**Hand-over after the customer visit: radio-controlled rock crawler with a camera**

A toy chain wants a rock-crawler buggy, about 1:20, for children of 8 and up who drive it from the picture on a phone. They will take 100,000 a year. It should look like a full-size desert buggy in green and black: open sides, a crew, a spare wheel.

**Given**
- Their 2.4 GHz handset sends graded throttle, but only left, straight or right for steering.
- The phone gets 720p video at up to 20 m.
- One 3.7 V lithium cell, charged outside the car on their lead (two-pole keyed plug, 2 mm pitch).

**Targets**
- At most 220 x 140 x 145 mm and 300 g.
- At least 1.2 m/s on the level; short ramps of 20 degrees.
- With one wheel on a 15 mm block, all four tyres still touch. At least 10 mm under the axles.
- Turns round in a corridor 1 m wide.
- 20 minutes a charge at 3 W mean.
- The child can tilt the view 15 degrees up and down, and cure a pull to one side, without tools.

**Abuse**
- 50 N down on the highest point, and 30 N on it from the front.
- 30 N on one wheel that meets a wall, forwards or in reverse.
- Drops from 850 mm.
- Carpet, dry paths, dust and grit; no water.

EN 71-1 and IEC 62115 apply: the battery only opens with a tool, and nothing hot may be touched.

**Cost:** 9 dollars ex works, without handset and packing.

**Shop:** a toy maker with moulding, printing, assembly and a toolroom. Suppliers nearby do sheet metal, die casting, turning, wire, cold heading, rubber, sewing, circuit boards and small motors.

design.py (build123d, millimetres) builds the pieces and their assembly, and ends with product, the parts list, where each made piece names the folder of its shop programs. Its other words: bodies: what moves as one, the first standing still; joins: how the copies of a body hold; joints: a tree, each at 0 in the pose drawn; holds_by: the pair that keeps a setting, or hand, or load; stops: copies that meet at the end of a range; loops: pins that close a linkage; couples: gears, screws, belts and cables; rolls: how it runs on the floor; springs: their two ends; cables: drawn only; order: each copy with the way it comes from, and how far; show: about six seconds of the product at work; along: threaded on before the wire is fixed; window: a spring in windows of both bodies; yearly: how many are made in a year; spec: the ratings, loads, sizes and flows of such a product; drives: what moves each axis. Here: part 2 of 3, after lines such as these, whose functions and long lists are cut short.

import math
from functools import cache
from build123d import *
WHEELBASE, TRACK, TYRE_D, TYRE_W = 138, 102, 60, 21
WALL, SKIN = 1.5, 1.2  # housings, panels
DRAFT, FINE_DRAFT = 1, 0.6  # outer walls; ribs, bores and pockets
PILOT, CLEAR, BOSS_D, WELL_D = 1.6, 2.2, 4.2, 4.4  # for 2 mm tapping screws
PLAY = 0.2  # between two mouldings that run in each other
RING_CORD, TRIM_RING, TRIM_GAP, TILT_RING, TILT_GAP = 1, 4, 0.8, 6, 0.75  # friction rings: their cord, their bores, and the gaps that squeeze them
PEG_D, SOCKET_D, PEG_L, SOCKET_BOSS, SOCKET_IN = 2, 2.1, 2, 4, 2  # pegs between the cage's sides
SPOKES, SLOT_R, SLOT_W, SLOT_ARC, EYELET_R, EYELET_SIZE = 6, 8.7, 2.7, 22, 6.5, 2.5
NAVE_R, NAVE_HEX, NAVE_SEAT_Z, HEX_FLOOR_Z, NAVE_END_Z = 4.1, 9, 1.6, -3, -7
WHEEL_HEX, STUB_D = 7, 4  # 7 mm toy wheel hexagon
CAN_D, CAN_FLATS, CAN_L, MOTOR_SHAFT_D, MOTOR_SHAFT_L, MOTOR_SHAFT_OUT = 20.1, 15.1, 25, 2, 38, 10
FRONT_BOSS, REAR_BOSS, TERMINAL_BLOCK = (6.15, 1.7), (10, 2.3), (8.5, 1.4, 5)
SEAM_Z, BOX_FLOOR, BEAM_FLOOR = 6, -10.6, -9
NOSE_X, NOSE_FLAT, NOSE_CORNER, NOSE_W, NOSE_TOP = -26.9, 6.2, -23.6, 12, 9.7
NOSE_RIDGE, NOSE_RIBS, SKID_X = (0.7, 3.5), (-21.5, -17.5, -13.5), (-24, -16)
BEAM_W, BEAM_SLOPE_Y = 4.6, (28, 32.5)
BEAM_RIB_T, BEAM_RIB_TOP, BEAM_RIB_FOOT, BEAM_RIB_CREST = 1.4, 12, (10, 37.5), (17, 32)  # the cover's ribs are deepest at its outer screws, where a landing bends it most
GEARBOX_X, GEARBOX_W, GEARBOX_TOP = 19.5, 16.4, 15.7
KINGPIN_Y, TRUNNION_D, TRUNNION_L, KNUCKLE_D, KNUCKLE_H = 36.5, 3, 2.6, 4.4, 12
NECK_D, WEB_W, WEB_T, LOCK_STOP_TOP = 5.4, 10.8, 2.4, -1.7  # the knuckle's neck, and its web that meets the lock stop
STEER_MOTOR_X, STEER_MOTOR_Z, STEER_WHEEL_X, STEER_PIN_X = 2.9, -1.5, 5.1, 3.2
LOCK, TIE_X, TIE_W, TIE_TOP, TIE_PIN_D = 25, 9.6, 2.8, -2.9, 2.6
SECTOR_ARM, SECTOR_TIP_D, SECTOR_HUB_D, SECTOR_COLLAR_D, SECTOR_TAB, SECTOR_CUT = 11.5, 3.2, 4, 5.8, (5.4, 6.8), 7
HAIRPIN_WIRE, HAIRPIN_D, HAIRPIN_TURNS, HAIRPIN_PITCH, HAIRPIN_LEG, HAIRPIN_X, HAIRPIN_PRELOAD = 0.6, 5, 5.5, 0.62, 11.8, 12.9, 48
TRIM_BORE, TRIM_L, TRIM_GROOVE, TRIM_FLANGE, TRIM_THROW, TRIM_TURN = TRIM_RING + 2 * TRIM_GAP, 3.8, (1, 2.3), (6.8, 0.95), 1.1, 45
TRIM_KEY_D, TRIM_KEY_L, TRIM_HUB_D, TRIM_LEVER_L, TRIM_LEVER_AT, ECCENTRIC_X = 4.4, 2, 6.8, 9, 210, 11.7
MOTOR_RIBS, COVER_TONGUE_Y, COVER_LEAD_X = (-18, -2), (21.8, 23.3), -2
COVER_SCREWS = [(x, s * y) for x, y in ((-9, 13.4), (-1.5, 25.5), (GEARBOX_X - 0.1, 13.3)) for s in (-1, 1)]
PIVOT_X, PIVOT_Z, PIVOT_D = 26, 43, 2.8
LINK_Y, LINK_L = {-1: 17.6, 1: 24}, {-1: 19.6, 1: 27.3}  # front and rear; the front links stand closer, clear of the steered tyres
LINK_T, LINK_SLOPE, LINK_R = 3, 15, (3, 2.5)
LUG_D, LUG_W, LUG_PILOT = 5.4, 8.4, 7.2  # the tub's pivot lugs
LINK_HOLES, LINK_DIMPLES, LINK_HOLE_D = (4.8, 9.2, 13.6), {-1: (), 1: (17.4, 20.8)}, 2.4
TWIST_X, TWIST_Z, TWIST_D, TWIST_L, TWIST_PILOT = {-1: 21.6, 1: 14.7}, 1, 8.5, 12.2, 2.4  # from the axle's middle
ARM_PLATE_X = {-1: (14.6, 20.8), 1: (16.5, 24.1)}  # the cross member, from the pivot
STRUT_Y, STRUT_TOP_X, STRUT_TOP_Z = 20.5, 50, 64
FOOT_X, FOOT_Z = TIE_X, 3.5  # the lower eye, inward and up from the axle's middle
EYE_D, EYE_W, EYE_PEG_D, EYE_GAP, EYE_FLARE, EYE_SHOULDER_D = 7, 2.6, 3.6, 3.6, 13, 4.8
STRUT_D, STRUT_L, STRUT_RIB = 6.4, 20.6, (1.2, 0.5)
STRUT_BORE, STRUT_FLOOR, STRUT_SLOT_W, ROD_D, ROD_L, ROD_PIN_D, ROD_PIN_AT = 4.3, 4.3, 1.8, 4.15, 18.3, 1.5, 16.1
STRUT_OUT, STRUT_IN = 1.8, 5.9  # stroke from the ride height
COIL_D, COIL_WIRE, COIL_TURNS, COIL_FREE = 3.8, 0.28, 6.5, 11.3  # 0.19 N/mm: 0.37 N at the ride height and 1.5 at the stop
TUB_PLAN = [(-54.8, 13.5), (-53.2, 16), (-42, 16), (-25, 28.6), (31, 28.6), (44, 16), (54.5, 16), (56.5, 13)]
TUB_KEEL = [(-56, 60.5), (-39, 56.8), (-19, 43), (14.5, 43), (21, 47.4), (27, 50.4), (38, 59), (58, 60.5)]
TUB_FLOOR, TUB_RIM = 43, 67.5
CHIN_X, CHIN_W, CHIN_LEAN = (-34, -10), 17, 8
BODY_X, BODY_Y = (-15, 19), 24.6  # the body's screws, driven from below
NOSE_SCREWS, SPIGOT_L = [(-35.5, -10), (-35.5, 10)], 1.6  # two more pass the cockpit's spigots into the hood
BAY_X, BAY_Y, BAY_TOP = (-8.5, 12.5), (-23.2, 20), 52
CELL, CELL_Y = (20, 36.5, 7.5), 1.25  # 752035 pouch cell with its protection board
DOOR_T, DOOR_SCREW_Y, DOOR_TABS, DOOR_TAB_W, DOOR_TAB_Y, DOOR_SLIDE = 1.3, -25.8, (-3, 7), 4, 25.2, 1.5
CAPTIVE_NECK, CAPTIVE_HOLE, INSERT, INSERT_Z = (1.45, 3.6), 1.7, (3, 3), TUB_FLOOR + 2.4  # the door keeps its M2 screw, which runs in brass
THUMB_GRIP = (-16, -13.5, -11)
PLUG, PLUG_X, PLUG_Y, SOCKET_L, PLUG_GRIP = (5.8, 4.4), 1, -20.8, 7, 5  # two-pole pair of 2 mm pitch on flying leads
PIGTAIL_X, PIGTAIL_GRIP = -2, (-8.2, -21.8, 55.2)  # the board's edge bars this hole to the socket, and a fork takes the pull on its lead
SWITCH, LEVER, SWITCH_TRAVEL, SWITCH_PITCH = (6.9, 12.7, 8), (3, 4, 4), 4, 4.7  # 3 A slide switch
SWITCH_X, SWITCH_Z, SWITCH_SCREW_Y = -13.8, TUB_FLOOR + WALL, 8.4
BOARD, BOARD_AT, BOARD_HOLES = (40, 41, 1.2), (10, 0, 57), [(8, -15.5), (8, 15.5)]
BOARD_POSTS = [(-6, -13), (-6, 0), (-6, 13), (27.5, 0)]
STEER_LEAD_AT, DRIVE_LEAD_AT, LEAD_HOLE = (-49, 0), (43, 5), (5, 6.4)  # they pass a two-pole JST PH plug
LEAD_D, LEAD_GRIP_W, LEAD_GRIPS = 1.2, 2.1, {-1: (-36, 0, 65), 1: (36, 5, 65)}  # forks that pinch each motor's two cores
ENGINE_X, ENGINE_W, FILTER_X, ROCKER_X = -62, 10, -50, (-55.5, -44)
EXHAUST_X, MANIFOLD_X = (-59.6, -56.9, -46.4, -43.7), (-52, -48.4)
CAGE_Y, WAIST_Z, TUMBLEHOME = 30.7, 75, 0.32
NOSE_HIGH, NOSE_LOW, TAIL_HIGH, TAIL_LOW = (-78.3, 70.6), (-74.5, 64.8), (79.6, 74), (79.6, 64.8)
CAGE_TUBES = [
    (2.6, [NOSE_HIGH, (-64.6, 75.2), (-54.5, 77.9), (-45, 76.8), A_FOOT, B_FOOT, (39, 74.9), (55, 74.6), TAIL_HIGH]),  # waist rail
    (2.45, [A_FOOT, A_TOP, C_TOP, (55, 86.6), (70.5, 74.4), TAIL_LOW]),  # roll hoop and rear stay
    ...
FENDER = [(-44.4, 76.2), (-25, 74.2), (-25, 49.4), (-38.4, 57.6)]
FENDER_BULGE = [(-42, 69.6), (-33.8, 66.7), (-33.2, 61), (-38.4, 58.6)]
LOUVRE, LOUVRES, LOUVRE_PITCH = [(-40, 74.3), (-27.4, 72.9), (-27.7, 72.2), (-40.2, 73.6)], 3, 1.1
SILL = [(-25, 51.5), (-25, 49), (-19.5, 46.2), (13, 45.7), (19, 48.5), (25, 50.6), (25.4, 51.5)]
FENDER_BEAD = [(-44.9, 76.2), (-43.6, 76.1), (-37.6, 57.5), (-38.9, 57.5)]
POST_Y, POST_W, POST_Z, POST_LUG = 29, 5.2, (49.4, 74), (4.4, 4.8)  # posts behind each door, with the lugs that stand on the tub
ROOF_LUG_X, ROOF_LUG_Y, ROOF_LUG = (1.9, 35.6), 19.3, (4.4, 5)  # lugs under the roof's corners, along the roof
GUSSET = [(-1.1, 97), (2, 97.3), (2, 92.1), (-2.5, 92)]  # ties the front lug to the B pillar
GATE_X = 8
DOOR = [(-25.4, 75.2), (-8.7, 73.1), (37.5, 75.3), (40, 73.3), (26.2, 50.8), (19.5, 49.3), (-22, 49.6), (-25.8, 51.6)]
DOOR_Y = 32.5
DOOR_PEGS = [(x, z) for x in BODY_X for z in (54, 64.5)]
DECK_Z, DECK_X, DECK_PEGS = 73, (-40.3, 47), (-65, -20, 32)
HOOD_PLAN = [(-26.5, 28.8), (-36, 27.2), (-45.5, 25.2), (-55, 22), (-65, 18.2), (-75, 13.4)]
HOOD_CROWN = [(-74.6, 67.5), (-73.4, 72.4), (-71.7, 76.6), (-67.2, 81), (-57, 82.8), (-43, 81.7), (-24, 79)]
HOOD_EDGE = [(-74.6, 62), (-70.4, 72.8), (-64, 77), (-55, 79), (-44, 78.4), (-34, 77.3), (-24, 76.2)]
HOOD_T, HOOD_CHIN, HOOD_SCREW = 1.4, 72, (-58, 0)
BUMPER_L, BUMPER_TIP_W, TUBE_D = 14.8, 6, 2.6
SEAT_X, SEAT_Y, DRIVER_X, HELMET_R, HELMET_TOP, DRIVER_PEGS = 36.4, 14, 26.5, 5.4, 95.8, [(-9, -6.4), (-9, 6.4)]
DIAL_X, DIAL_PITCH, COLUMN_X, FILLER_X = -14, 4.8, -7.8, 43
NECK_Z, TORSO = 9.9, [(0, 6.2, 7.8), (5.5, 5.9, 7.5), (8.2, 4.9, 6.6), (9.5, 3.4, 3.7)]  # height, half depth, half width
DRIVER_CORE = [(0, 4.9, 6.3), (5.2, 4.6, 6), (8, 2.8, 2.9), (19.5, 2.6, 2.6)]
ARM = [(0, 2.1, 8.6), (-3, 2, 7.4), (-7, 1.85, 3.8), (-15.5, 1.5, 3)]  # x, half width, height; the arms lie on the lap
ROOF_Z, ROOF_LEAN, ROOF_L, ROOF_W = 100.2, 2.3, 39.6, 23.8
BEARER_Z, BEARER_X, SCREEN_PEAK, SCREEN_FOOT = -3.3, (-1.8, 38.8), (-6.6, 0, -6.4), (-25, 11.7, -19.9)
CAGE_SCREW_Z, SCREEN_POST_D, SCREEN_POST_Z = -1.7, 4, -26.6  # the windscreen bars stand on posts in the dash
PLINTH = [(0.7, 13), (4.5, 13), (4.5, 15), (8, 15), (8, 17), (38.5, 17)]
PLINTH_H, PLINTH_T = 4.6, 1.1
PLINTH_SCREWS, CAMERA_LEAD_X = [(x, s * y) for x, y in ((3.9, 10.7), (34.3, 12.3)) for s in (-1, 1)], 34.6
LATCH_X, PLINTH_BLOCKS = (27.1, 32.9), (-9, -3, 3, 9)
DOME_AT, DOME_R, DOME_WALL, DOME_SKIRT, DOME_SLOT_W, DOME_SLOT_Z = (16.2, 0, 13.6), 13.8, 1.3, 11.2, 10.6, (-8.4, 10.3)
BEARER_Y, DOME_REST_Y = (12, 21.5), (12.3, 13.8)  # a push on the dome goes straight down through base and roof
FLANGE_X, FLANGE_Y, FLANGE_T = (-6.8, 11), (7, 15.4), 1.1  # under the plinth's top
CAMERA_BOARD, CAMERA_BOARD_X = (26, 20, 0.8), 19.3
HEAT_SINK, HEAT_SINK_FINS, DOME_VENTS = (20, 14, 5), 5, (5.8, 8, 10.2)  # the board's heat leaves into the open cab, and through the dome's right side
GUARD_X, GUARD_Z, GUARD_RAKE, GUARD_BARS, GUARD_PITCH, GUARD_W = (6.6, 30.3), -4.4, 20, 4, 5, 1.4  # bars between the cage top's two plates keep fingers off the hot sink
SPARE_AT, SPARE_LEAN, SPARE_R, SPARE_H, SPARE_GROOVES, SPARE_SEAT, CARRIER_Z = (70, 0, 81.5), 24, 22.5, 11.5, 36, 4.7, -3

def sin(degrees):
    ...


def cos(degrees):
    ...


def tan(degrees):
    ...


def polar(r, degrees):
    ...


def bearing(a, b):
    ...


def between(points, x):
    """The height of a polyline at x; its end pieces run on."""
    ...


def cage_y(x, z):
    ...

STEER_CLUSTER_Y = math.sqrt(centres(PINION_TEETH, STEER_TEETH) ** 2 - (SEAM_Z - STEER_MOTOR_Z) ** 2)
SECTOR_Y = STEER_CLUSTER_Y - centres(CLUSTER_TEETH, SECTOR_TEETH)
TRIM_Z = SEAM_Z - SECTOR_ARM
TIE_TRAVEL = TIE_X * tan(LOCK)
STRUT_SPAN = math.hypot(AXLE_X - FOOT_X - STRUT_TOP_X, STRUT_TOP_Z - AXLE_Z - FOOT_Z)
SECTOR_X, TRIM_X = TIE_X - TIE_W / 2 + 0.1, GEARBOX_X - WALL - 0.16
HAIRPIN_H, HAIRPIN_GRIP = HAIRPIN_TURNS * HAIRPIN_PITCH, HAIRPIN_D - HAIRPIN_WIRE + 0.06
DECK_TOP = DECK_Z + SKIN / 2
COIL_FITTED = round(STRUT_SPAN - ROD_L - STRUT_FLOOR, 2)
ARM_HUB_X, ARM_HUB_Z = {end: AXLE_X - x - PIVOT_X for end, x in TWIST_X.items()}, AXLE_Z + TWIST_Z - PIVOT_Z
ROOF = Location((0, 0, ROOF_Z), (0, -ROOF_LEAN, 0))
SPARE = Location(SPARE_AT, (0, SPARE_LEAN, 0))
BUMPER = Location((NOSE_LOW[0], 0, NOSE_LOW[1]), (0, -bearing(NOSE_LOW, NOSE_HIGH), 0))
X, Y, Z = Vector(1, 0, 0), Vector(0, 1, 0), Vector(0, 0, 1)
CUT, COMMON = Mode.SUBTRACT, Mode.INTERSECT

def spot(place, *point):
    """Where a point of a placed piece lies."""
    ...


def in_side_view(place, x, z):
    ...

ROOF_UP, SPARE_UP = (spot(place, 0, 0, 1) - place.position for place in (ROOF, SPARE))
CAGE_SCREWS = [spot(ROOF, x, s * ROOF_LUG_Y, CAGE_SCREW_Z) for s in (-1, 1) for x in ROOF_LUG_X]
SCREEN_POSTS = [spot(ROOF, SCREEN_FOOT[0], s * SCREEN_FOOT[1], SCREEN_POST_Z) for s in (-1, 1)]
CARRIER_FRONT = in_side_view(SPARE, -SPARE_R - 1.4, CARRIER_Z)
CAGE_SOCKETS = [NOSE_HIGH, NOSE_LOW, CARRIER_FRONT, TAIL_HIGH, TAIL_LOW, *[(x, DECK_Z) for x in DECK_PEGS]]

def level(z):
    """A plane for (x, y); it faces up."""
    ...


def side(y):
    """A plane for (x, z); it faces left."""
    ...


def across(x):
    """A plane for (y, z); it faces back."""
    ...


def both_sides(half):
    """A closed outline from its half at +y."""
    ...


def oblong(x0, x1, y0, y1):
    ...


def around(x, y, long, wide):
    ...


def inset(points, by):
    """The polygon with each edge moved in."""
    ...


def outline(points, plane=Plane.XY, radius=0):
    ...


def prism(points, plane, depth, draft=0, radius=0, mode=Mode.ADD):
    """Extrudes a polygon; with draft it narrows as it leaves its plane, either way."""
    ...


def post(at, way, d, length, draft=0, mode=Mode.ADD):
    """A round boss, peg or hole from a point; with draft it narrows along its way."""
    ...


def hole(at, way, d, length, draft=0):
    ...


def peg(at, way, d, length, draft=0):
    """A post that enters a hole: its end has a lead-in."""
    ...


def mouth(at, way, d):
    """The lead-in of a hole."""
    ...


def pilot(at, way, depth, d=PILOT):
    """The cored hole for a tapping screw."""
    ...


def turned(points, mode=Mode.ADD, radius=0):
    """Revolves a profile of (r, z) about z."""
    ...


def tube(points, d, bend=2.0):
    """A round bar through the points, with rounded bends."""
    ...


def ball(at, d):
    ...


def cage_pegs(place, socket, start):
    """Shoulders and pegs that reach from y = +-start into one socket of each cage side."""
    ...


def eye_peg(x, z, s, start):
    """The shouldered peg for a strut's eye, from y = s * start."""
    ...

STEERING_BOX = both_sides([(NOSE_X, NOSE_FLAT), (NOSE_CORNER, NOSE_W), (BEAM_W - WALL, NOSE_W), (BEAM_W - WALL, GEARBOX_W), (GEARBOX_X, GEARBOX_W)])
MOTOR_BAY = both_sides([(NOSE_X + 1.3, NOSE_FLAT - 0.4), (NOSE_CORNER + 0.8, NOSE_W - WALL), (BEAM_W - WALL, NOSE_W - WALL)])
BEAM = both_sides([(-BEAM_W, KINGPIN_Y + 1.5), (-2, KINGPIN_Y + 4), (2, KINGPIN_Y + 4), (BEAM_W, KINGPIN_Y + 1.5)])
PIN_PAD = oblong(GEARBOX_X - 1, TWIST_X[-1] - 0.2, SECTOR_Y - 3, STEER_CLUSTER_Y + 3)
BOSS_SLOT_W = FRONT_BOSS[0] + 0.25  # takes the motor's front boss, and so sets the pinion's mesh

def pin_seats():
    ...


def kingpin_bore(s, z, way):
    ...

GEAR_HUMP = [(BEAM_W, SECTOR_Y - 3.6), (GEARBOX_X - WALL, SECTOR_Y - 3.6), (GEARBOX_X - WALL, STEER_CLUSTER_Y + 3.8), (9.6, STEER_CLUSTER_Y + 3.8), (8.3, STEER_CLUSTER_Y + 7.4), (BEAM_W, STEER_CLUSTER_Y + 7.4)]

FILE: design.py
@cache
def make_front_cover():
    top = SEAM_Z + WALL
    with BuildPart() as cover:
        prism(STEERING_BOX, level(SEAM_Z), WALL)
        prism(inset(BEAM, -WALL * tan(DRAFT)), level(SEAM_Z), WALL, DRAFT)
        prism(PIN_PAD, level(SEAM_Z), 2.4)
        prism(both_sides([(NOSE_X, NOSE_FLAT), (NOSE_CORNER, NOSE_W), (BEAM_W, NOSE_W)]), level(top), NOSE_TOP - top, 12)
        prism([(NOSE_X - NOSE_RIDGE[0], SEAM_Z), (NOSE_X - NOSE_RIDGE[0] + 0.1, NOSE_TOP - 1), (NOSE_X + 1, NOSE_TOP + 0.5), (NOSE_CORNER, NOSE_TOP + 0.5), (NOSE_CORNER + 0.5, NOSE_TOP), (NOSE_X + 1, SEAM_Z)], side(NOSE_RIDGE[1]), 2 * NOSE_RIDGE[1])
        for x in NOSE_RIBS:
            prism(around(x, 0, 2.2, 2 * NOSE_W - 1.6), level(NOSE_TOP), 0.4, 30)
        prism(inset(GEAR_HUMP, -WALL), level(top), GEARBOX_TOP - top, FINE_DRAFT, 1.2)
        for s in (-1, 1):
            post((0, s * KINGPIN_Y, top), Z, 7.6, 1.3)
            for edge in (-1, 1):  # ribs that carry the wheel's load in from the kingpin, and gussets over the strut's peg
                rib = lambda span, z: outline(inset(oblong(edge * (BEAM_W - BEAM_RIB_T), edge * BEAM_W, s * span[0], s * span[1]), (z - top) * tan(DRAFT)), level(z))
                loft([rib(BEAM_RIB_FOOT, top), rib(BEAM_RIB_FOOT, NOSE_TOP), rib(BEAM_RIB_CREST, BEAM_RIB_TOP)], ruled=True)
                prism([(s * 8, top), (s * (GEARBOX_W + 1.6), top), (s * (GEARBOX_W - 1.5), NOSE_TOP), (s * 8, NOSE_TOP)], across(FOOT_X + edge * 3.2 - 0.6), 1.2)
            prism(oblong(TIE_X - TIE_W / 2 - 0.15, TIE_X + TIE_W / 2 + 0.15, s * (GEARBOX_W - WALL), s * (GEARBOX_W + 0.4)), level(SEAM_Z), TIE_TOP + 0.15 - SEAM_Z, FINE_DRAFT)  # keeps the tie bar down
            prism(oblong(FOOT_X - 4.2, FOOT_X + 4.2, s * (GEARBOX_W - 1), s * (GEARBOX_W + 1.6)), level(SEAM_Z), WALL)
            prism(oblong(FOOT_X - 4.2, FOOT_X + 4.2, s * (GEARBOX_W + 0.1), s * (GEARBOX_W + 1.6)), level(SEAM_Z), FOOT_Z - 2.7 - SEAM_Z, FINE_DRAFT)
            eye_peg(FOOT_X, FOOT_Z, s, GEARBOX_W + 1)
        for x, y in COVER_SCREWS:
            post((x, y, SEAM_Z), Z, BOSS_D + 0.2, WALL)
            if abs(x) < BEAM_W:
                post((x, y, SEAM_Z), Z, WELL_D + 2 * BEAM_RIB_T, BEAM_RIB_TOP - SEAM_Z, DRAFT)  # carries the front rib round the screw's well
        prism(MOTOR_BAY, level(SEAM_Z), NOSE_TOP - 1.3 - SEAM_Z, mode=CUT)
        prism(GEAR_HUMP, level(SEAM_Z), GEARBOX_TOP - 1.3 - SEAM_Z, FINE_DRAFT, 0.3, CUT)
        for s in (-1, 1):
            prism(oblong(-20, 0, s * 5.2, s * 6.2), level(NOSE_TOP - 1.3), STEER_MOTOR_Z + CAN_FLATS / 2 + 0.08 - NOSE_TOP + 1.3)  # hold the motor down
            prism(oblong(WALL + 0.1 - BEAM_W, BEAM_W - WALL - 0.1, s * COVER_TONGUE_Y[0], s * COVER_TONGUE_Y[1]), level(SEAM_Z), -3.5, 3)  # enter the beam and place the cover before it meets the trunnions
            kingpin_bore(s, SEAM_Z, Z)
        prism(oblong(BEAM_W - WALL + 0.1, BEAM_W - 0.1, 0.3 - BOSS_SLOT_W / 2, BOSS_SLOT_W / 2 - 0.3), level(SEAM_Z), STEER_MOTOR_Z + FRONT_BOSS[0] / 2 + 0.1 - SEAM_Z, FINE_DRAFT)  # closes the slot over the motor's boss
        saddle = HAIRPIN_X + HAIRPIN_H + HAIRPIN_WIRE / 2 + 0.15
        prism(oblong(saddle, GEARBOX_X - 1, SECTOR_Y - 4, SECTOR_Y + 3.6), level(GEARBOX_TOP - 1.3), SEAM_Z + 1.3 - GEARBOX_TOP, FINE_DRAFT)  # keeps the centring spring on its hub
        hole((saddle, SECTOR_Y, SEAM_Z), X, SECTOR_HUB_D + 0.5, GEARBOX_X - WALL - saddle)
        for y in (STEER_CLUSTER_Y, SECTOR_Y):
            prism(oblong(STEER_PIN_X - 1.3, STEER_PIN_X - 0.1, y - 1.2, y + 1.2), level(NOSE_TOP - 1.3), SEAM_Z + 1.6 - NOSE_TOP)  # end stops of the gear pins
        for x, y in COVER_SCREWS:
            hole((x, y, top), Z, WELL_D, 10, -DRAFT)
            hole((x, y, SEAM_Z), Z, CLEAR, WALL)
        prism(around(COVER_LEAD_X, 0, *LEAD_HOLE), level(SEAM_Z), 5, radius=0.8, mode=CUT)  # passes the leads' plug
        pin_seats()
    return cover.part


@cache
def make_knuckle():
    """Kingpin along z, stub axle toward +y, arm toward +x. Turned over, it serves the other side."""
    wheel = TRACK / 2 - KINGPIN_Y
    with BuildPart() as knuckle:
        for way in (Z, -Z):
            post((0, 0, 0), way, KNUCKLE_D + 0.2, KNUCKLE_H / 2 - 0.08, DRAFT)
            peg(way * (KNUCKLE_H / 2 - 0.08), way, TRUNNION_D, TRUNNION_L)
            prism(oblong(-WEB_W / 2, WEB_W / 2, -WEB_T / 2, WEB_T / 2), level(0), way.Z * WEB_W / 2, FINE_DRAFT)
        post((0, 0, 0), Y, NECK_D, wheel + HEX_FLOOR_Z - 1)
        peg((0, 0, 0), Y, STUB_D, wheel + NAVE_SEAT_Z + 0.15)
        post((0, wheel + HEX_FLOOR_Z - 0.1, 0), -Y, WHEEL_HEX - 0.1, 1.4)  # two collars steady the rim in its hexagon
        post((0, wheel + NAVE_END_Z + 0.1, 0), Y, WHEEL_HEX, 1.2)
        prism([(0, -1.9), (TIE_X + 3.9, -2.8), (TIE_X + 3.9, 2.8), (0, 1.9)], level(-1.2), 2.4, radius=1.6)
        slide = TIE_X / cos(LOCK) - TIE_X + 0.2
        with BuildSketch(level(-2)):
            with Locations((TIE_X + slide / 2 - 0.1, 0)):
                SlotCenterToCenter(slide, TIE_PIN_D + PLAY)
        extrude(amount=4, mode=CUT)
        pilot((0, wheel + NAVE_SEAT_Z + 0.15, 0), -Y, 7)
    return knuckle.part


@cache
def make_tie_bar():
    """Its middle is at x = 0; z as on the front axle."""
    floor, gap = BOX_FLOOR + WALL + 0.08, (SECTOR_TIP_D + PLAY) / 2
    stop = GEARBOX_W - WALL - (SEAM_Z - floor) * tan(FINE_DRAFT) - TIE_TRAVEL
    with BuildPart() as bar:
        profile = [(22, floor), (27, TIE_TOP - 3), (KINGPIN_Y + 2, TIE_TOP - 3), (KINGPIN_Y + 2, TIE_TOP + 1.3), (KINGPIN_Y - 2, TIE_TOP + 1.3), (KINGPIN_Y - 3.5, TIE_TOP)]
        prism([(-y, z) for y, z in profile[::-1]] + profile, across(-TIE_W / 2), TIE_W)
        prism(oblong(-stop + 0.2, SECTOR_Y + 4, floor, TRIM_Z + 1), across(-TIE_W / 2), -1.5, FINE_DRAFT)  # web across the sector's slot
        prism([(SECTOR_Y - gap, TRIM_Z - 1.8), (SECTOR_Y + gap, TRIM_Z - 1.8), (SECTOR_Y + gap, TIE_TOP - 1.2), (SECTOR_Y + gap + 1.1, TIE_TOP), (SECTOR_Y - gap - 1.1, TIE_TOP), (SECTOR_Y - gap, TIE_TOP - 1.2)], across(-TIE_W / 2 - PLAY), 4, mode=CUT)
        for s in (-1, 1):
            peg((0, s * KINGPIN_Y, TIE_TOP), Z, TIE_PIN_D, 1.5 - TIE_TOP)
            prism(oblong(s * (stop - 1.8), s * stop, floor, floor + 1.5), across(-TIE_W / 2), -1.5)  # end the motor's stroke
    return bar.part


def trim_key(plane, grow=0):
    """The knob's end, with a flat toward the plane's x."""
    with BuildSketch(plane) as sketch:
        Circle(TRIM_KEY_D / 2 + grow)
        with Locations((-0.5, 0)):
            Rectangle(TRIM_KEY_D + 2 * grow, 2 * TRIM_KEY_D, mode=COMMON)
    return sketch.sketch


TRIM_LEVER = Plane((0, 0, TRIM_L), (*polar(1, TRIM_LEVER_AT), 0), Z)


@cache
def make_trim_knob():
    """z = 0 is the inside of the gearbox's back wall; the eccentric stands toward +y."""
    (flange, t), reach, ear = TRIM_FLANGE, TRIM_X - ECCENTRIC_X, 2.2
    with BuildPart() as knob:
        peg((0, 0, 0), Z, TRIM_BORE - PLAY, TRIM_L)
        turned(oblong(TRIM_RING / 2, TRIM_BORE, *TRIM_GROOVE), CUT)  # for the friction ring
        post((0, 0, 0), -Z, flange, t)
        with BuildSketch():  # ears that meet the gearbox's floor at the ends of its turn
            SlotCenterToCenter(2 * (TRIM_Z - BOX_FLOOR - WALL - ear / 2 - 0.02) / sin(TRIM_TURN), ear)
        extrude(amount=-t)
        peg((0, TRIM_THROW, -t), -Z, HAIRPIN_GRIP, reach - t, FINE_DRAFT)
        extrude(trim_key(TRIM_LEVER), TRIM_KEY_L)
        hole((0, TRIM_THROW, -reach), Z, 2.2, reach - t - 0.4, FINE_DRAFT)
        pilot((0, 0, TRIM_L + TRIM_KEY_L), -Z, 5.4)
    return knob.part


@cache
def make_trim_lever():
    """It points to +x, away from the swing arm's hub. Its face, z = 0, keeps the knob from being pushed in."""
    height = TRIM_KEY_L + SKIN
    with BuildPart() as lever:
        post((0, 0, 0), Z, TRIM_HUB_D, height, FINE_DRAFT)
        prism([(0, -1.4), (TRIM_LEVER_L, -1), (TRIM_LEVER_L, 1), (0, 1.4)], level(0), height, FINE_DRAFT, 0.8)
        prism(oblong(TRIM_HUB_D / 2 + 1.2, TRIM_LEVER_L - 0.2, -0.9, 0.9), level(height), 2.4, FINE_DRAFT, 0.7)  # paddle for a fingertip
        extrude(trim_key(level(0), 0.04), TRIM_KEY_L, mode=CUT)
        hole((0, 0, 0), Z, CLEAR, height)
    return lever.part


@cache
def make_centring_spring():
    """The coil is wound left-handed about z, so that its front leg swings away from the motor's shaft; both legs point to -y."""
    r = HAIRPIN_D / 2
    with BuildPart() as spring:
        turned(oblong(r - HAIRPIN_WIRE / 2 - 0.01, r + HAIRPIN_WIRE / 2 + 0.01, -0.15, HAIRPIN_H + 0.15), radius=0.25)
        post((-r, 0, 0), -Y, HAIRPIN_WIRE, HAIRPIN_LEG)
        post((r, 0, HAIRPIN_H), -Y, HAIRPIN_WIRE, HAIRPIN_LEG)
    return spring.part


# Suspension


def link_z(x):
    return -x * tan(LINK_SLOPE)


ARM_PLATE_Z = {end: link_z(sum(span) / 2) for end, span in ARM_PLATE_X.items()}


def swing_arm(which):
    """The pivot is the y axis, and the axle lies toward +x."""
    link_y, link_l, hub_x, plate_z = LINK_Y[which], LINK_L[which], ARM_HUB_X[which], ARM_PLATE_Z[which]
    end, (x0, x1) = polar(link_l, -LINK_SLOPE), ARM_PLATE_X[which]
    ridge = [(-link_y - 1, plate_z), (-link_y + 3, plate_z), (-5, ARM_HUB_Z), (5, ARM_HUB_Z), (link_y - 3, plate_z), (link_y + 1, plate_z)]
    with BuildPart() as arm:
        for y in (-link_y, link_y + LINK_T):
            with BuildSketch(side(y)):
                Circle(LINK_R[0])
                with Locations(end):
                    Circle(LINK_R[1])
                Polygon(*[Vector(*p) + Vector(*polar(r, a - LINK_SLOPE)) for p, r, a in (((0, 0), LINK_R[0], -89), (end, LINK_R[1], -89), (end, LINK_R[1], 89), ((0, 0), LINK_R[0], 89))], align=None)
                Circle((PIVOT_D + PLAY) / 2, mode=CUT)
                with Locations(*[polar(r, -LINK_SLOPE) for r in LINK_HOLES]):
                    Circle(LINK_HOLE_D / 2, mode=CUT)
            extrude(amount=LINK_T)
        room = [(link_y + 4 * tan(DRAFT), -4), (link_y, 0), (link_y + 4 * tan(DRAFT), 4)]
        prism(room + [(-y, -z) for y, z in room], Plane((0, 0, 0), Y, (end[0], 0, end[1])).offset(-5), link_l + 10, mode=CUT)  # drafts the links
        half = lambda y: 1.6 if abs(y) < TWIST_D else 1.1  # the cross member thickens toward the hub
        prism([(y, z - half(y)) for y, z in ridge] + [(y, z + half(y)) for y, z in ridge[::-1]], across(x0), x1 - x0)
        for x in (x0, (x0 + x1 - SKIN) / 2, x1 - SKIN):  # ribs
            prism(ridge + [(y, z + (1.5 if abs(y) > link_y else 2.6)) for y, z in ridge[::-1]], across(x), SKIN)
        for r in LINK_DIMPLES[which]:
            for s in (-1, 1):
                hole((r * cos(LINK_SLOPE), s * (link_y + LINK_T), -r * sin(LINK_SLOPE)), -s * Y, LINK_HOLE_D, 1.5)
        post((hub_x - 0.1, 0, ARM_HUB_Z), -X, TWIST_D + 3, TWIST_L - PLAY)
        hole((hub_x - 0.1, 0, ARM_HUB_Z), -X, TWIST_D + PLAY, TWIST_L, FINE_DRAFT)
    return arm.part


@cache
def make_front_arm():
    return swing_arm(-1)


@cache
def make_rear_arm():
    return swing_arm(1)


def eye():
    """A strut's eye about y; its bore flares both ways so that it can rock."""
    post((0, -EYE_W / 2, 0), Y, EYE_D, EYE_W)
    for way in (Y, -Y):
        hole((0, 0, 0), way, EYE_PEG_D + PLAY - 0.04, EYE_W / 2, -EYE_FLARE)


@cache
def make_strut_tube():
    """The eye is at the origin, and the tube points to +z."""
    pin = STRUT_SPAN - ROD_PIN_AT
    with BuildPart() as strut:
        turned([(0, 3.3), (STRUT_D / 2 - 0.7, 3.3), (STRUT_D / 2, 4.2), (STRUT_D / 2, STRUT_L), (0, STRUT_L)])
        prism(oblong(-2.2, 2.2, 1, 3.6), side(EYE_W / 2), EYE_W)
        prism(around(0, 0, STRUT_D + 2 * STRUT_RIB[1], STRUT_RIB[0]), level(5), STRUT_L - 6.5)  # a rib along each side
        eye()
        hole((0, 0, STRUT_L), -Z, STRUT_BORE + 0.1, STRUT_L - STRUT_FLOOR, FINE_DRAFT)
        with BuildSketch(Plane.XZ):
            with Locations((0, pin + (STRUT_OUT - STRUT_IN) / 2)):
                SlotOverall(STRUT_OUT + STRUT_IN + ROD_PIN_D, STRUT_SLOT_W, rotation=90)
        extrude(amount=STRUT_D, both=True, mode=CUT)
    return strut.part


@cache
def make_strut_rod():
    """The eye is at the origin, and the rod points to +z."""
    with BuildPart() as rod:
        turned([(0, 4.6), (1.3, 4.6), (ROD_D / 2, 5.4), (ROD_D / 2 - 0.12, ROD_L - 0.2), (COIL_D / 2 - 0.1, ROD_L), (0, ROD_L)])
        prism(oblong(-1.5, 1.5, 1, 5.6), side(EYE_W / 2), EYE_W)
        eye()
        hole((0, -3, ROD_PIN_AT), Y, ROD_PIN_D, 6)
    return rod.part


@cache
def make_strut_spring():
    """At the ride height."""
    with BuildPart() as spring:
        turned(oblong(COIL_D / 2 - COIL_WIRE, COIL_D / 2, 0, COIL_FITTED))
    return spring.part


# Tub


def tub_body(wall=0):
    """The tub's outside, or with a wall the room inside it."""
    keel = inset(TUB_KEEL + [(x, TUB_RIM + 10) for x, _ in (TUB_KEEL[-1], TUB_KEEL[0])], wall)
    with BuildPart() as body:
        prism(keel, side(40), 80)
        prism(inset(oblong(*CHIN_X, -CHIN_W, CHIN_W), wall), level(TUB_RIM), TUB_FLOOR + wall - TUB_RIM, CHIN_LEAN, 3 - wall)
        prism(inset(both_sides(TUB_PLAN), wall), level(TUB_RIM), TUB_FLOOR - 1 - TUB_RIM, FINE_DRAFT, 2 - wall, COMMON)
    return body.part


BAY = oblong(*BAY_X, *BAY_Y)


@cache
def make_tub():
    board_z, bay_x, switch_top = BOARD_AT[2], sum(BAY_X) / 2, SWITCH_Z + SWITCH[2]
    rise = lambda x, y, top, d: post((x, y, top), -Z, d, top - TUB_FLOOR, -FINE_DRAFT)
    lugs = [(end * PIVOT_X, link_y - PLAY, s) for end, link_y in LINK_Y.items() for s in (-1, 1)]
    with BuildPart() as fittings:
        prism(inset(BAY, -WALL - 0.1), level(TUB_FLOOR), BAY_TOP + WALL - TUB_FLOOR, FINE_DRAFT)
        prism(around(SWITCH_X, 0, SWITCH[0] + 2.8, SWITCH[1] + 2.8), level(TUB_FLOOR), 5, FINE_DRAFT, 1)  # the switch's pocket
        for s in (-1, 1):
            for x in BODY_X:
                rise(x, s * BODY_Y, TUB_RIM, WELL_D + 2.4)
            rise(SWITCH_X, s * SWITCH_SCREW_Y, switch_top, BOSS_D)
        for x, y, z in (*LEAD_GRIPS.values(), PIGTAIL_GRIP):
            prism(around(x, y, 1.7, LEAD_GRIP_W + 4), level(TUB_FLOOR), z + 1.6 - TUB_FLOOR, FINE_DRAFT)
            prism(around(x, y, 3, LEAD_GRIP_W), level(z - 1.2), 5, -FINE_DRAFT, mode=CUT)
        for x, y in NOSE_SCREWS:
            rise(x, y, TUB_RIM, WELL_D + 2.4)
        for x, y in BOARD_HOLES:
            rise(BOARD_AT[0] + x, y, board_z, BOSS_D)
        for x, y in BOARD_POSTS:
            rise(x, y, board_z, 2)
        rise(bay_x, DOOR_SCREW_Y, INSERT_Z + INSERT[1] + SKIN, 2 * INSERT[0])
        add(tub_body(WALL / 2), mode=COMMON)
    with BuildPart() as tub:
        add(tub_body())
        for x, face, s in lugs:
            prism(oblong(x - LUG_D / 2, x + LUG_D / 2, s * (face - LUG_W), s * face), level(PIVOT_Z), 12, -FINE_DRAFT)
        add(tub_body(WALL), mode=CUT)
        for x, face, s in lugs:
            post((x, s * face, PIVOT_Z), -s * Y, LUG_D, LUG_W)
            hole((x, s * (face + PLAY), PIVOT_Z), -s * Y, PILOT, LUG_PILOT + PLAY)
            prism(oblong(x - 1.4, x + 1.4, s * (face - LUG_W + 1.3), s * (face - 1.3)), level(PIVOT_Z + 2.4), 12, -FINE_DRAFT, mode=CUT)
        add(fittings.part)
        for s in (-1, 1):
            for x in BODY_X:
                hole((x, s * BODY_Y, TUB_RIM - WALL), -Z, WELL_D - 0.2, TUB_RIM - TUB_FLOOR, -FINE_DRAFT)
                hole((x, s * BODY_Y, TUB_RIM), -Z, CLEAR, WALL)
            for x in (-STRUT_TOP_X, STRUT_TOP_X):
                eye_peg(x, STRUT_TOP_Z, s, 15.2)
            pilot((SWITCH_X, s * SWITCH_SCREW_Y, switch_top), -Z, 7)
        for x, y in BOARD_HOLES:
            pilot((BOARD_AT[0] + x, y, board_z), -Z, 7)
        for x, y in NOSE_SCREWS:
            hole((x, y, TUB_RIM), -Z, WELL_D, SPIGOT_L)
            mouth((x, y, TUB_RIM), -Z, WELL_D)
            hole((x, y, TUB_RIM), -Z, CLEAR, SPIGOT_L + WALL)
            hole((x, y, TUB_RIM - SPIGOT_L - WALL), -Z, WELL_D - 0.2, TUB_RIM - TUB_FLOOR, -FINE_DRAFT)
        hole((bay_x, DOOR_SCREW_Y, TUB_FLOOR), Z, INSERT[0] + PLAY, INSERT_Z - TUB_FLOOR)
        hole((bay_x, DOOR_SCREW_Y, INSERT_Z), Z, INSERT[0] - 0.08, INSERT[1])
        prism(BAY, level(TUB_FLOOR), BAY_TOP - TUB_FLOOR, FINE_DRAFT, mode=CUT)
        prism(oblong(BAY_X[0] - 0.5, PLUG_X + SOCKET_L + 0.7, CELL_Y - CELL[1] / 2 - 1.5, CELL_Y - CELL[1] / 2 - 0.3), level(BAY_TOP), TUB_FLOOR + 1 - BAY_TOP, FINE_DRAFT)  # keeps the cell off the plug
        prism(around(PIGTAIL_X, PLUG_Y, PLUG[0] + 0.4, PLUG[1] + PLAY), level(BAY_TOP), WALL, mode=CUT)
        prism(around(SWITCH_X, 0, SWITCH[0] + PLAY, SWITCH[1] + PLAY), level(SWITCH_Z), SWITCH[2], -FINE_DRAFT, mode=CUT)
        prism(around(SWITCH_X, 0, LEVER[0] + 1, LEVER[1] + SWITCH_TRAVEL + 1), level(TUB_FLOOR), WALL, radius=0.6, mode=CUT)
        for x in DOOR_TABS:
            prism(oblong(x - DOOR_TAB_W / 2 - 0.2, x + DOOR_TAB_W / 2 + 0.2, BAY_Y[1] + WALL + 0.4, DOOR_TAB_Y), level(TUB_FLOOR), WALL, mode=CUT)
        for x, y in (STEER_LEAD_AT, DRIVE_LEAD_AT):
            prism(around(x, y, *LEAD_HOLE), level(55), 10, radius=0.8, mode=CUT)
    return tub.part


DOOR_HOOK = [(DOOR_TAB_Y - 0.1, 0), (DOOR_TAB_Y - 0.01, WALL + 0.05), (DOOR_TAB_Y - 0.1 + DOOR_SLIDE, WALL + 0.15)]


@cache
def make_battery_door():
    """z = 0 is the face that lies on the tub."""
    middle, edge = sum(BAY_X) / 2, DOOR_HOOK[0][0]
    with BuildPart() as door:
        prism([(BAY_X[0] - WALL, BAY_Y[0] - 1), (middle - 4, DOOR_SCREW_Y - 2.5), (middle + 4, DOOR_SCREW_Y - 2.5), (BAY_X[1] + WALL, BAY_Y[0] - 1), (BAY_X[1] + WALL, edge), (BAY_X[0] - WALL, edge)], level(0), -DOOR_T, radius=1.5)
        for x in DOOR_TABS:
            prism([(edge - 1.3, 0), *DOOR_HOOK, (edge + DOOR_SLIDE, WALL + 1.2), (edge - 1.3, WALL + 1.2)], across(x - DOOR_TAB_W / 2), DOOR_TAB_W)
        for y in THUMB_GRIP:
            prism(oblong(middle - 5, middle + 5, y, y + 1), level(-DOOR_T), 0.3, mode=CUT)
        hole((middle, DOOR_SCREW_Y, 0), -Z, CAPTIVE_HOLE, DOOR_T)
    return door.part


# Body


def on_cage(x, z, out=0):
    return Vector(x, -cage_y(x, z) - out, z)


def fender_relief(points, start, end, mode=Mode.ADD):
    """A patch on the fender, between two distances outward from the cage's middle surface."""
    face = Face(Wire.make_polygon([on_cage(x, 0, start) + Z * z for x, z in points]))
    extrude(face, end - start, dir=-Y, mode=mode)


@cache
def make_cage_left():
    with BuildPart() as cage:
        for x, z in CAGE_SOCKETS:  # the joints swell to hold the cross members' pegs
            post(on_cage(x, z), Y, SOCKET_BOSS - 0.05, SOCKET_IN, FINE_DRAFT)
            if z == DECK_Z:
                post(on_cage(x, z), -Y, SOCKET_BOSS - 0.05, 1.45, 5)
            else:
                ball(on_cage(x, z), SOCKET_BOSS)
        for d, points in CAGE_TUBES:
            tube([on_cage(x, z) for x, z in points], d)
        fender_relief(FENDER, -0.6, 0.7)
        fender_relief(FENDER_BULGE, 0.6, 1.15)
        for k in range(LOUVRES):
            fender_relief([(x, z - k * LOUVRE_PITCH) for x, z in LOUVRE], 0.6, 1.4)
        fender_relief(FENDER_BEAD, -0.5, 1.25)
        prism(SILL, side(-CAGE_Y + 0.5), 1.45)
        prism(oblong(GATE_X - 3, GATE_X + 3, 44.5, 45.7), side(-CAGE_Y), 1)  # gate pad
        for x in BODY_X:
            wide, high = POST_LUG
            prism(oblong(x - POST_W / 2, x + POST_W / 2, *POST_Z), side(-POST_Y), CAGE_Y - POST_Y)
            prism(oblong(x - wide / 2, x + wide / 2, TUB_RIM - 0.03, TUB_RIM + high), side(-POST_Y), BODY_Y - wide / 2 - POST_Y, FINE_DRAFT)
            hole((x, -BODY_Y, TUB_RIM - 1), Z, PILOT, high + 1)
        for x in ROOF_LUG_X:
            wide, high = ROOF_LUG
            lug = [in_side_view(ROOF, *corner) for corner in around(x, BEARER_Z - high / 2, wide, high)]
            loft([Face(Wire.make_polygon([on_cage(*corner, 0.3) for corner in inset(lug, -0.04)])), outline(inset(lug, 0.04), side(wide / 2 - ROOF_LUG_Y)).face()], ruled=True)
            hole(spot(ROOF, x, -ROOF_LUG_Y, CAGE_SCREW_Z), -Z, PILOT, high + 2)
        extrude(Face(Wire.make_polygon([on_cage(*corner, -0.55) for corner in GUSSET])), 1.1, dir=-Y)
        with BuildSketch(side(-POST_Y)):  # one round hole sets the door, and the slots point at it
            with Locations(DOOR_PEGS[0]):
                Circle(SOCKET_D / 2)
            for at in DOOR_PEGS[1:]:
                with Locations(at):
                    SlotCenterToCenter(0.5, SOCKET_D, rotation=bearing(at, DOOR_PEGS[0]))
        extrude(amount=3, mode=CUT)
        for x, z in CAGE_SOCKETS:
            hole(on_cage(x, z, -SOCKET_IN), -Y, SOCKET_D, PEG_L + 0.4)
            mouth(on_cage(x, z, -SOCKET_IN), -Y, SOCKET_D)
    return cage.part


@cache
def make_cage_right():
    with BuildPart() as cage:
        add(mirror(make_cage_left(), Plane.XZ, mode=Mode.PRIVATE))
    return cage.part


@cache
def make_door_left():
    with BuildPart() as door:
        prism(DOOR, side(-DOOR_Y), SKIN, 2, 1.6)
        for x, z in DOOR_PEGS:
            post((x, -DOOR_Y, z), Y, 3, DOOR_Y - CAGE_Y)
            peg((x, -CAGE_Y, z), Y, PEG_D, CAGE_Y - POST_Y)
    return door.part


@cache
def make_door_right():
    with BuildPart() as door:
        add(mirror(make_door_left(), Plane.XZ, mode=Mode.PRIVATE))
    return door.part


def hood_crown(drop=0):
    """All that lies under the hood's top, or under a copy that is set down and back."""
    crown, edges = (Edge.make_spline([Vector(x, 0, z) for x, z in line]) for line in (HOOD_CROWN, HOOD_EDGE))
    edges = [(p.X, p.Z) for p in edges.positions([k / 40 for k in range(41)])]
    sections = []
    for top in crown.positions([k / 15 for k in range(16)]):
        wide = cage_y(top.X, 0) + 0.5
        fall = 1.35 * (top.Z - between(edges, top.X)) + 0.6
        arch = [top + Vector(0, wide * f, -fall * drop_f) for f, drop_f in ((-1, 1), (-0.7, 0.3), (0, 0), (0.7, 0.3), (1, 1))]
        skirt = Wire.make_polygon([arch[-1], (top.X, wide + 3, 50), (top.X, -wide - 3, 50), arch[0]], close=False)
        sections.append(Wire([Edge.make_spline(arch, parameters=[0, 0.17, 0.5, 0.83, 1]), *skirt.edges()]))
    return Solid.make_loft(sections).translate((drop / 2, 0, -drop))


@cache
def make_hood():
    with BuildPart() as bosses:
        for x, y in (*NOSE_SCREWS, HOOD_SCREW):
            post((x, y, DECK_TOP), Z, BOSS_D - 0.2, 10, -DRAFT)
        add(hood_crown(HOOD_T / 2), mode=COMMON)
    with BuildPart() as hood:
        with BuildSketch(level(HOOD_CHIN)):
            with BuildLine():
                left = Spline([(x, -y) for x, y in HOOD_PLAN])
                right = Spline(HOOD_PLAN)
                Line(left @ 0, right @ 0)
                Line(left @ 1, right @ 1)
            make_face()
        extrude(amount=20, dir=Z)
        add(hood_crown(), mode=COMMON)
        add(hood_crown(HOOD_T), mode=CUT)
        add(bosses.part)
        for x, y in NOSE_SCREWS:
            pilot((x, y, DECK_TOP), Z, 5.35)
        pilot((*HOOD_SCREW, DECK_TOP), Z, 7.6)
    return hood.part


DECK = both_sides([(x, cage_y(x, DECK_Z) - 2.2) for x in (DECK_X[0], -25, 39, DECK_X[1])])
DASH = both_sides([(-25.8, 23), (-22, 27), (-9, 27)])
SKIRT = inset(both_sides(TUB_PLAN), 0.2)

ENGINE = oblong(ENGINE_X, TUB_PLAN[0][0] + 1, -ENGINE_W, ENGINE_W)
SEAT_BACKS = [around(SEAT_X, s * SEAT_Y, 6.7, 15) for s in (-1, 1)]
HEADRESTS = [around(SEAT_X, s * SEAT_Y, 6.2, 9) for s in (-1, 1)]
FUEL_CELL = oblong(38.5, 46.5, -14, 14)
LEAD_SLOT = oblong(CAMERA_LEAD_X - 2.5, CAMERA_LEAD_X + 2.5, -4.2, 4.2)  # passes the camera's three-pole JST PH plug
COCKPIT_BUMPS = [(DASH, 4, 25, 1.5), *[(seat, 10, 3, 2.2) for seat in SEAT_BACKS], *[(rest, 16.6, 2, 2.2) for rest in HEADRESTS], (FUEL_CELL, 9.4, 3, 1.5)]  # plan, height, draft, corner


@cache
def make_cockpit():
    """Deck, dash and seats. Its skirt closes the tub all round, and its nose, a mock engine, ties the cage's front to the tub."""
    top, under, drop = DECK_TOP, DECK_TOP - SKIN, TUB_RIM - DECK_TOP + SKIN
    with BuildPart() as cockpit:
        prism(DECK, level(top), -SKIN)
        prism(inset(SKIRT, -0.1), level(top), -SKIN, radius=2)
        prism(both_sides([(DECK_PEGS[0], ENGINE_W + 2), (TUB_PLAN[1][0], TUB_PLAN[1][1] - 0.1)]), level(top), -SKIN)
        prism(SKIRT, level(under), drop, DRAFT, 2)
        prism(ENGINE, level(under), drop, DRAFT, 1.5)
        for s in (-1, 1):
            for x in EXHAUST_X:
                post((x, s * (ENGINE_W if x < TUB_PLAN[0][0] else TUB_PLAN[1][1] - 0.3), top), -Z, 2.2, top - TUB_RIM - 0.6, 3)  # exhaust stubs
            prism(oblong(*MANIFOLD_X, s * (TUB_PLAN[1][1] - 1), s * (TUB_PLAN[1][1] + 0.5)), level(top), TUB_RIM + 1.2 - top, 3)
            prism(oblong(*ROCKER_X, s * 4.5, s * ENGINE_W), level(top), 0.8, 15, 1)  # rocker covers
        post((FILTER_X, 0, top), Z, 7, 0.9, 10)  # air filter
        prism(inset(SKIRT, SKIN), level(TUB_RIM), -drop, DRAFT, 0.8, CUT)
        prism(oblong(ENGINE_X + SKIN, TUB_PLAN[0][0] + 0.2, SKIN - ENGINE_W, ENGINE_W - SKIN), level(TUB_RIM), -drop, DRAFT, 0.5, CUT)
        for plan, height, draft, corner in COCKPIT_BUMPS:
            prism(plan, level(top), height, draft, corner)
        for s in (-1, 1):
            for side_of in (-1, 1):
                post((DIAL_X, s * SEAT_Y + side_of * DIAL_PITCH / 2, top + 4), Z, 3.6, 0.6, 20)  # instrument pods
                post((SEAT_X - 2.6, s * SEAT_Y + side_of * 6.2, top), Z, 3, 9, 3)  # the seats' bolsters
            post((COLUMN_X, s * SEAT_Y, top), Z, 2.6, 2.8, 3)  # steering column and grab handle
        post((FILLER_X, 0, top + 9.4), Z, 3.5, 0.8, 10)  # filler cap
        for plan, height, draft, corner in COCKPIT_BUMPS:
            prism(inset(plan, SKIN - SKIN * tan(draft) + 0.1), level(under), height, draft, 1, CUT)
        for foot in SCREEN_POSTS:  # a well in the dash for each windscreen post, with a seat under it that is square to the screw
            with BuildPart():
                post(foot - ROOF_UP * SKIN, ROOF_UP, SCREEN_POST_D + 2.3, 6, -4)
                with BuildPart(mode=COMMON):
                    prism(DASH, level(top), *COCKPIT_BUMPS[0][1:])
                    prism(DECK, level(top), -4)
            hole(foot, ROOF_UP, SCREEN_POST_D + 0.1, 6, -4)
            hole(foot + Z, -Z, CLEAR + 0.2, 3)
        cage_pegs(Location(), (DECK_PEGS[0], DECK_Z), 0)
        for x in DECK_PEGS[1:]:
            cage_pegs(Location(), (x, DECK_Z), 27.4)
        for x, y in NOSE_SCREWS:
            peg((x, y, under), -Z, WELL_D - 0.05, SPIGOT_L - drop, FINE_DRAFT)  # spigots that place the body on the tub
            hole((x, y, top), -Z, CLEAR + 0.15, top - TUB_RIM + SPIGOT_L, FINE_DRAFT)
        hole((*HOOD_SCREW, top), -Z, CLEAR, SKIN)
        for s in (-1, 1):
            for x in BODY_X:  # the cage's lugs fill these notches
                prism(around(x, s * (POST_Y - 1.5), POST_LUG[0] + 0.3, 3), level(TUB_RIM), -drop, FINE_DRAFT, mode=CUT)
            for dx, dy in DRIVER_PEGS:
                hole((DRIVER_X + dx, s * SEAT_Y + dy, top), -Z, SOCKET_D, SKIN)
        prism(LEAD_SLOT, level(top), -SKIN, radius=0.8, mode=CUT)
    return cockpit.part


def oval(x, y, z, long, wide):
    with BuildSketch(level(z)) as sketch:
        with Locations((x, y)):
            Ellipse(long, wide)
    return sketch.sketch


@cache
def make_driver():
    """A bust that stands on z = 0 and looks toward -x."""
    crown = HELMET_TOP - DECK_TOP - HELMET_R
    with BuildPart() as driver:
        with BuildSketch(Plane.XZ):
            with BuildLine():
                Polyline((0, crown + HELMET_R), (0, NECK_Z - 2), (3.9, NECK_Z - 2), (3.9, NECK_Z), (HELMET_R - 0.1, NECK_Z + 0.6), (HELMET_R, crown))
                RadiusArc((HELMET_R, crown), (0, crown + HELMET_R), -HELMET_R)
            make_face()
        revolve(axis=Axis.Z)
        with BuildPart(mode=CUT):  # visor
            prism(oblong(-4, 4, crown - 3, crown + 1.2), across(-1), -HELMET_R, -3, 1.2)
            post((0, 0, NECK_Z), Z, 2 * HELMET_R - 1.1, 12, mode=CUT)
        loft([oval(0, 0, z, long, wide) for z, long, wide in TORSO], ruled=True)
        for _, y in DRIVER_PEGS:
            loft([outline([(y - w, 0), (y + w, 0), (y + 0.7 * w, h), (y - 0.7 * w, h)], across(x), 0.5) for x, w, h in ARM], ruled=True)
        loft([oval(0, 0, z, long, wide) for z, long, wide in DRIVER_CORE], ruled=True, mode=CUT)
        for x, y in DRIVER_PEGS:
            peg((x, y, 0), -Z, PEG_D, PEG_L)
    return driver.part


@cache
def make_bumper():
    """x runs up its slope from the lower bar."""
    high = math.dist(NOSE_LOW, NOSE_HIGH)
    low_w, high_w = (cage_y(*node) - SOCKET_IN - 1.5 for node in (NOSE_LOW, NOSE_HIGH))
    hoop = [(0, low_w), (high, high_w), (BUMPER_L - 2.4, BUMPER_TIP_W + 2.4), (BUMPER_L, BUMPER_TIP_W - 1.5)]
    with BuildPart() as bumper:
        tube([(x, y, 0) for x, y in both_sides(hoop)], TUBE_D - 0.2, 4)
        cage_pegs(BUMPER, NOSE_LOW, 0)
        cage_pegs(BUMPER, NOSE_HIGH, high_w)
        prism(both_sides([(4, low_w - 1), *hoop[1:]]), level(-0.55), 1.1)  # skid plate
    return bumper.part


@cache
def make_spare_carrier():
    """Drawn from the spare's underside."""
    front, rear, low = (spot(SPARE.inverse(), x, 0, z) for x, z in (CARRIER_FRONT, TAIL_HIGH, TAIL_LOW))
    with BuildPart() as carrier:
        for node in (CARRIER_FRONT, TAIL_HIGH, TAIL_LOW):
            cage_pegs(SPARE, node, 0)
        prism(both_sides([(front.X, 15), (rear.X, 16)]), level(CARRIER_Z - SKIN / 2), SKIN)
        prism([(rear.X + 0.05, rear.Z), (rear.X + 1.38, rear.Z), (low.X - 0.05, low.Z), (low.X - 1.38, low.Z)], side(16), 32)  # tail panel
        prism(oblong(front.X - 1.45, front.X, -2, 2), level(CARRIER_Z), -1)  # gate pad
        post((0, 0, CARRIER_Z), Z, BOSS_D + 0.6, SPARE_SEAT - CARRIER_Z, DRAFT)
        for s in (-1, 1):
            prism(oblong(front.X + 2, rear.X, s * 11.4, s * 12.6), level(CARRIER_Z), -CARRIER_Z - 0.1)  # rails under the tyre
        pilot((0, 0, SPARE_SEAT), -Z, 7)
    return carrier.part


@cache
def make_spare_wheel():
    r, h, t, dish = SPARE_R, SPARE_H, SKIN, SPARE_H - 2.8
    with BuildPart() as spare:
        turned([(CLEAR / 2, SPARE_SEAT), (CLEAR / 2, SPARE_SEAT + t), (2.3, SPARE_SEAT + t), (2.4, dish), (10, dish), (10.6, h - 0.7), (12.6, h - 0.7), (12.9, h - 1.1),
                (15, h - 0.2), (18, h), (r - 2.2, h - 0.5), (r - 0.8, h - 1.5), (r - 0.2, h - 3), (r, 0),
                (r - t - 0.4, 0), (r - t - 0.55, h - 3.3), (r - 2.8, h - t - 0.7), (18, h - t), (15, h - t - 0.3), (11.7, h - t - 1.1), (11, dish - t), (3.6, dish - t), (3.5, SPARE_SEAT)])
        with BuildPart(mode=Mode.PRIVATE) as groove:
            revolve(outline([(r - 0.4, -0.5), (r - 0.6, h - 3.1), (r - 1.2, h - 1.8), (r - 2.4, h - 0.9), (r - 4.4, h - 0.4), (r - 4.4, h + 1), (r + 1, h + 1), (r + 1, -0.5)], Plane.XZ), Axis.Z, 8)
            prism([(1, -0.5), (1.8, -0.5), (2, h + 1), (0.8, h + 1)], across(r - 6), 8, mode=COMMON)
        with PolarLocations(0, SPARE_GROOVES, 1.4):
            add(groove.part, mode=CUT)
        with Locations((0, 0, dish)), PolarLocations(7, SPOKES):
            Cylinder(1.6, 0.5, mode=CUT)
    return spare.part


# Roof and camera


SINK_WINDOW = around(CAMERA_BOARD_X, 0, HEAT_SINK[0] + 0.4, HEAT_SINK[1] + 0.4)
SCREEN_SLOPE = [SCREEN_FOOT[::2], SCREEN_PEAK[::2], (BEARER_X[0], BEARER_Z)]


def guard_line(out=0):
    """The inside of a guard bar from plate to plate, or a line so far outside it."""
    (front, rear), low = GUARD_X, GUARD_Z - out
    run = (BEARER_Z - low) * tan(GUARD_RAKE)
    return [(front - out, BEARER_Z), (front - out + run, low), (rear + out - run, low), (rear + out, BEARER_Z)]


@cache
def make_cage_top():
    """It lies on the cage's four lugs and stands on the dash; roof and camera come off with it."""
    (front, rear), (inner, outer), up = BEARER_X, BEARER_Y, spot(ROOF.inverse(), 0, 0, 1) - ROOF.inverse().position
    with BuildPart() as top:
        for s in (-1, 1):
            foot = Vector(SCREEN_FOOT[0], s * SCREEN_FOOT[1], SCREEN_FOOT[2])
            post((foot.X, foot.Y, SCREEN_POST_Z), Z, SCREEN_POST_D - 0.1, 10, -FINE_DRAFT)
        prism([*[(x, between(SCREEN_SLOPE, x)) for x in (-30, -20)], (-20, 0), (-30, 0)], side(20), 40, mode=CUT)  # mitres the posts to the bars
        for s in (-1, 1):
            foot = Vector(SCREEN_FOOT[0], s * SCREEN_FOOT[1], SCREEN_FOOT[2])
            tube([(front, s * (outer - 0.2), BEARER_Z), SCREEN_PEAK], 2.4 + 0.02 * s)
            tube([SCREEN_PEAK, foot], 2.3 + 0.02 * s)
            ball(foot, 2.4)
            pilot((foot.X, foot.Y, SCREEN_POST_Z), Z, 5.35)
            prism([(front, BEARER_Z), (rear, BEARER_Z), (rear, -SKIN), (2.4, -SKIN), (0, -1.6), (front, -2)], side(s * inner), s * (inner - outer))  # bearers under the roof
        ball(SCREEN_PEAK, 2.7)
        for plate in (both_sides([(1.6, 13), (2.3, 16), (GUARD_X[0], 16)]), oblong(GUARD_X[1], rear, -inner, inner)):  # take the plinth's screws
            prism(plate, level(BEARER_Z), -SKIN - BEARER_Z)
        for k in range(GUARD_BARS):
            prism(guard_line() + guard_line(SKIN)[::-1], side((k - (GUARD_BARS - 1) / 2) * GUARD_PITCH + GUARD_W / 2), GUARD_W)
        for x, y in PLINTH_SCREWS:
            hole((x, y, BEARER_Z), Z, CLEAR, 3)
        for seat in CAGE_SCREWS:
            seat = spot(ROOF.inverse(), *seat)
            prism(around(0, math.copysign(1, seat.Y), WELL_D - 0.2, WELL_D + 1.8), Plane(seat, Y.cross(up), up), 2, -4, 2, CUT)
            hole(seat + Z, -Z, CLEAR + 0.1, 3)
        prism(LEAD_SLOT, level(BEARER_Z), 3, radius=0.8, mode=CUT)
    return top.part


def roof_section(y, drop=0):
    """The roof's top at y: its visor runs forward to a peak in the middle."""
    f = 1 - min(abs(y) / ROOF_W, 1.2)
    tip, low = -2 - 5.6 * f, -0.2 - 3.4 * f
    return [(tip, low - drop), (1.2 - 2.2 * f + tip * 0.3, low * 0.25 - drop), (2.4 - 1.6 * f, -drop), (ROOF_L, -drop)]


@cache
def make_roof():
    with BuildPart() as roof:
        loft([outline(roof_section(y) + roof_section(y, SKIN)[::-1], side(y)) for y in (-ROOF_W, 0, ROOF_W)], ruled=True)
        for s in (-1, 1):
            prism([(ROOF_L, s * ROOF_W), (ROOF_L - 1.5, s * ROOF_W), (ROOF_L, s * (ROOF_W - 1.5))], level(1), -3, mode=CUT)
        for x, y in PLINTH_SCREWS:
            hole((x, y, 0), -Z, BOSS_D + 0.1, SKIN)
        for x in ROOF_LUG_X:
            for s in (-1, 1):
                hole((x, s * ROOF_LUG_Y, 0), -Z, WELL_D - 0.2, 2)  # the cage screws' heads lie flush in these
        prism(LEAD_SLOT, level(0), -SKIN, radius=0.8, mode=CUT)
        prism(SINK_WINDOW, level(0), -SKIN, radius=0.4, mode=CUT)
    return roof.part


@cache
def make_plinth():
    under = PLINTH_H - PLINTH_T
    with BuildPart() as plinth:
        prism(both_sides(PLINTH), level(0), PLINTH_H, DRAFT, 0.4)
        prism(inset(both_sides(PLINTH), PLINTH_T), level(0), under, DRAFT, mode=CUT)
        hole((DOME_AT[0], 0, under), Z, 2 * DOME_R + 0.3, PLINTH_T)
        for x, y in PLINTH_SCREWS:
            post((x, y, under), -Z, BOSS_D, under + SKIN, FINE_DRAFT)
            pilot((x, y, -SKIN), Z, under + SKIN)
        for s in (-1, 1):
            prism(oblong(DOME_AT[0] + FLANGE_X[1] + 0.1, DOME_AT[0] + FLANGE_X[1] + 1.1, s * 12.5, s * 16.2), level(under), -FLANGE_T)  # keeps the dome from turning
            prism(oblong(LATCH_X[0] + 0.4, LATCH_X[1] - 0.4, s * 16.6, s * 17.3), level(0), 2.2)  # latch relief
            for x in (LATCH_X[0], LATCH_X[1] - 0.9):
                prism(oblong(x, x + 0.9, s * 16.6, s * 17.5), level(0), 3)
        for y in PLINTH_BLOCKS:
            prism(oblong(0.3, 1, y - 1.8, y + 1.8), level(0), 3)
    return plinth.part


@cache
def make_plinth_base():
    t, (long, wide, _) = 1, CAMERA_BOARD
    with BuildPart() as base:
        prism(inset(both_sides(PLINTH), PLINTH_T + 0.1), level(0), t)
        for s in (-1, 1):
            prism(oblong(DOME_AT[0] + FLANGE_X[0] + 0.4, DOME_AT[0] + FLANGE_X[1] - 0.4, s * DOME_REST_Y[0], s * DOME_REST_Y[1]), level(t), DOME_AT[2] - DOME_SKIRT - t)  # under the dome's skirt and flanges
            prism(oblong(CAMERA_BOARD_X - 8, CAMERA_BOARD_X + 8, s * (wide / 2 + 0.1), s * (wide / 2 + 1.1)), level(t), 1)
        prism(oblong(CAMERA_BOARD_X - long / 2 - 1.1, CAMERA_BOARD_X - long / 2 - 0.1, -5, 5), level(t), 1)
        for x, y in PLINTH_SCREWS:
            out, room = math.copysign(1, x - DOME_AT[0]), BOSS_D / 2 + 0.1
            prism(oblong(x - out * room, x + out * 5, y - math.copysign(room, y), 1.5 * y), level(0), t, radius=1, mode=CUT)
        prism(oblong(CAMERA_LEAD_X - 2.5, CAMERA_LEAD_X + 5, -4.2, 4.2), level(0), t, radius=0.8, mode=CUT)
        prism(SINK_WINDOW, level(0), t, radius=0.4, mode=CUT)
        prism(oblong(0, PLINTH[0][0] + PLINTH_T + 0.6, -20, 20), level(0), t, mode=CUT)  # room for the gate's vestige
    return base.part
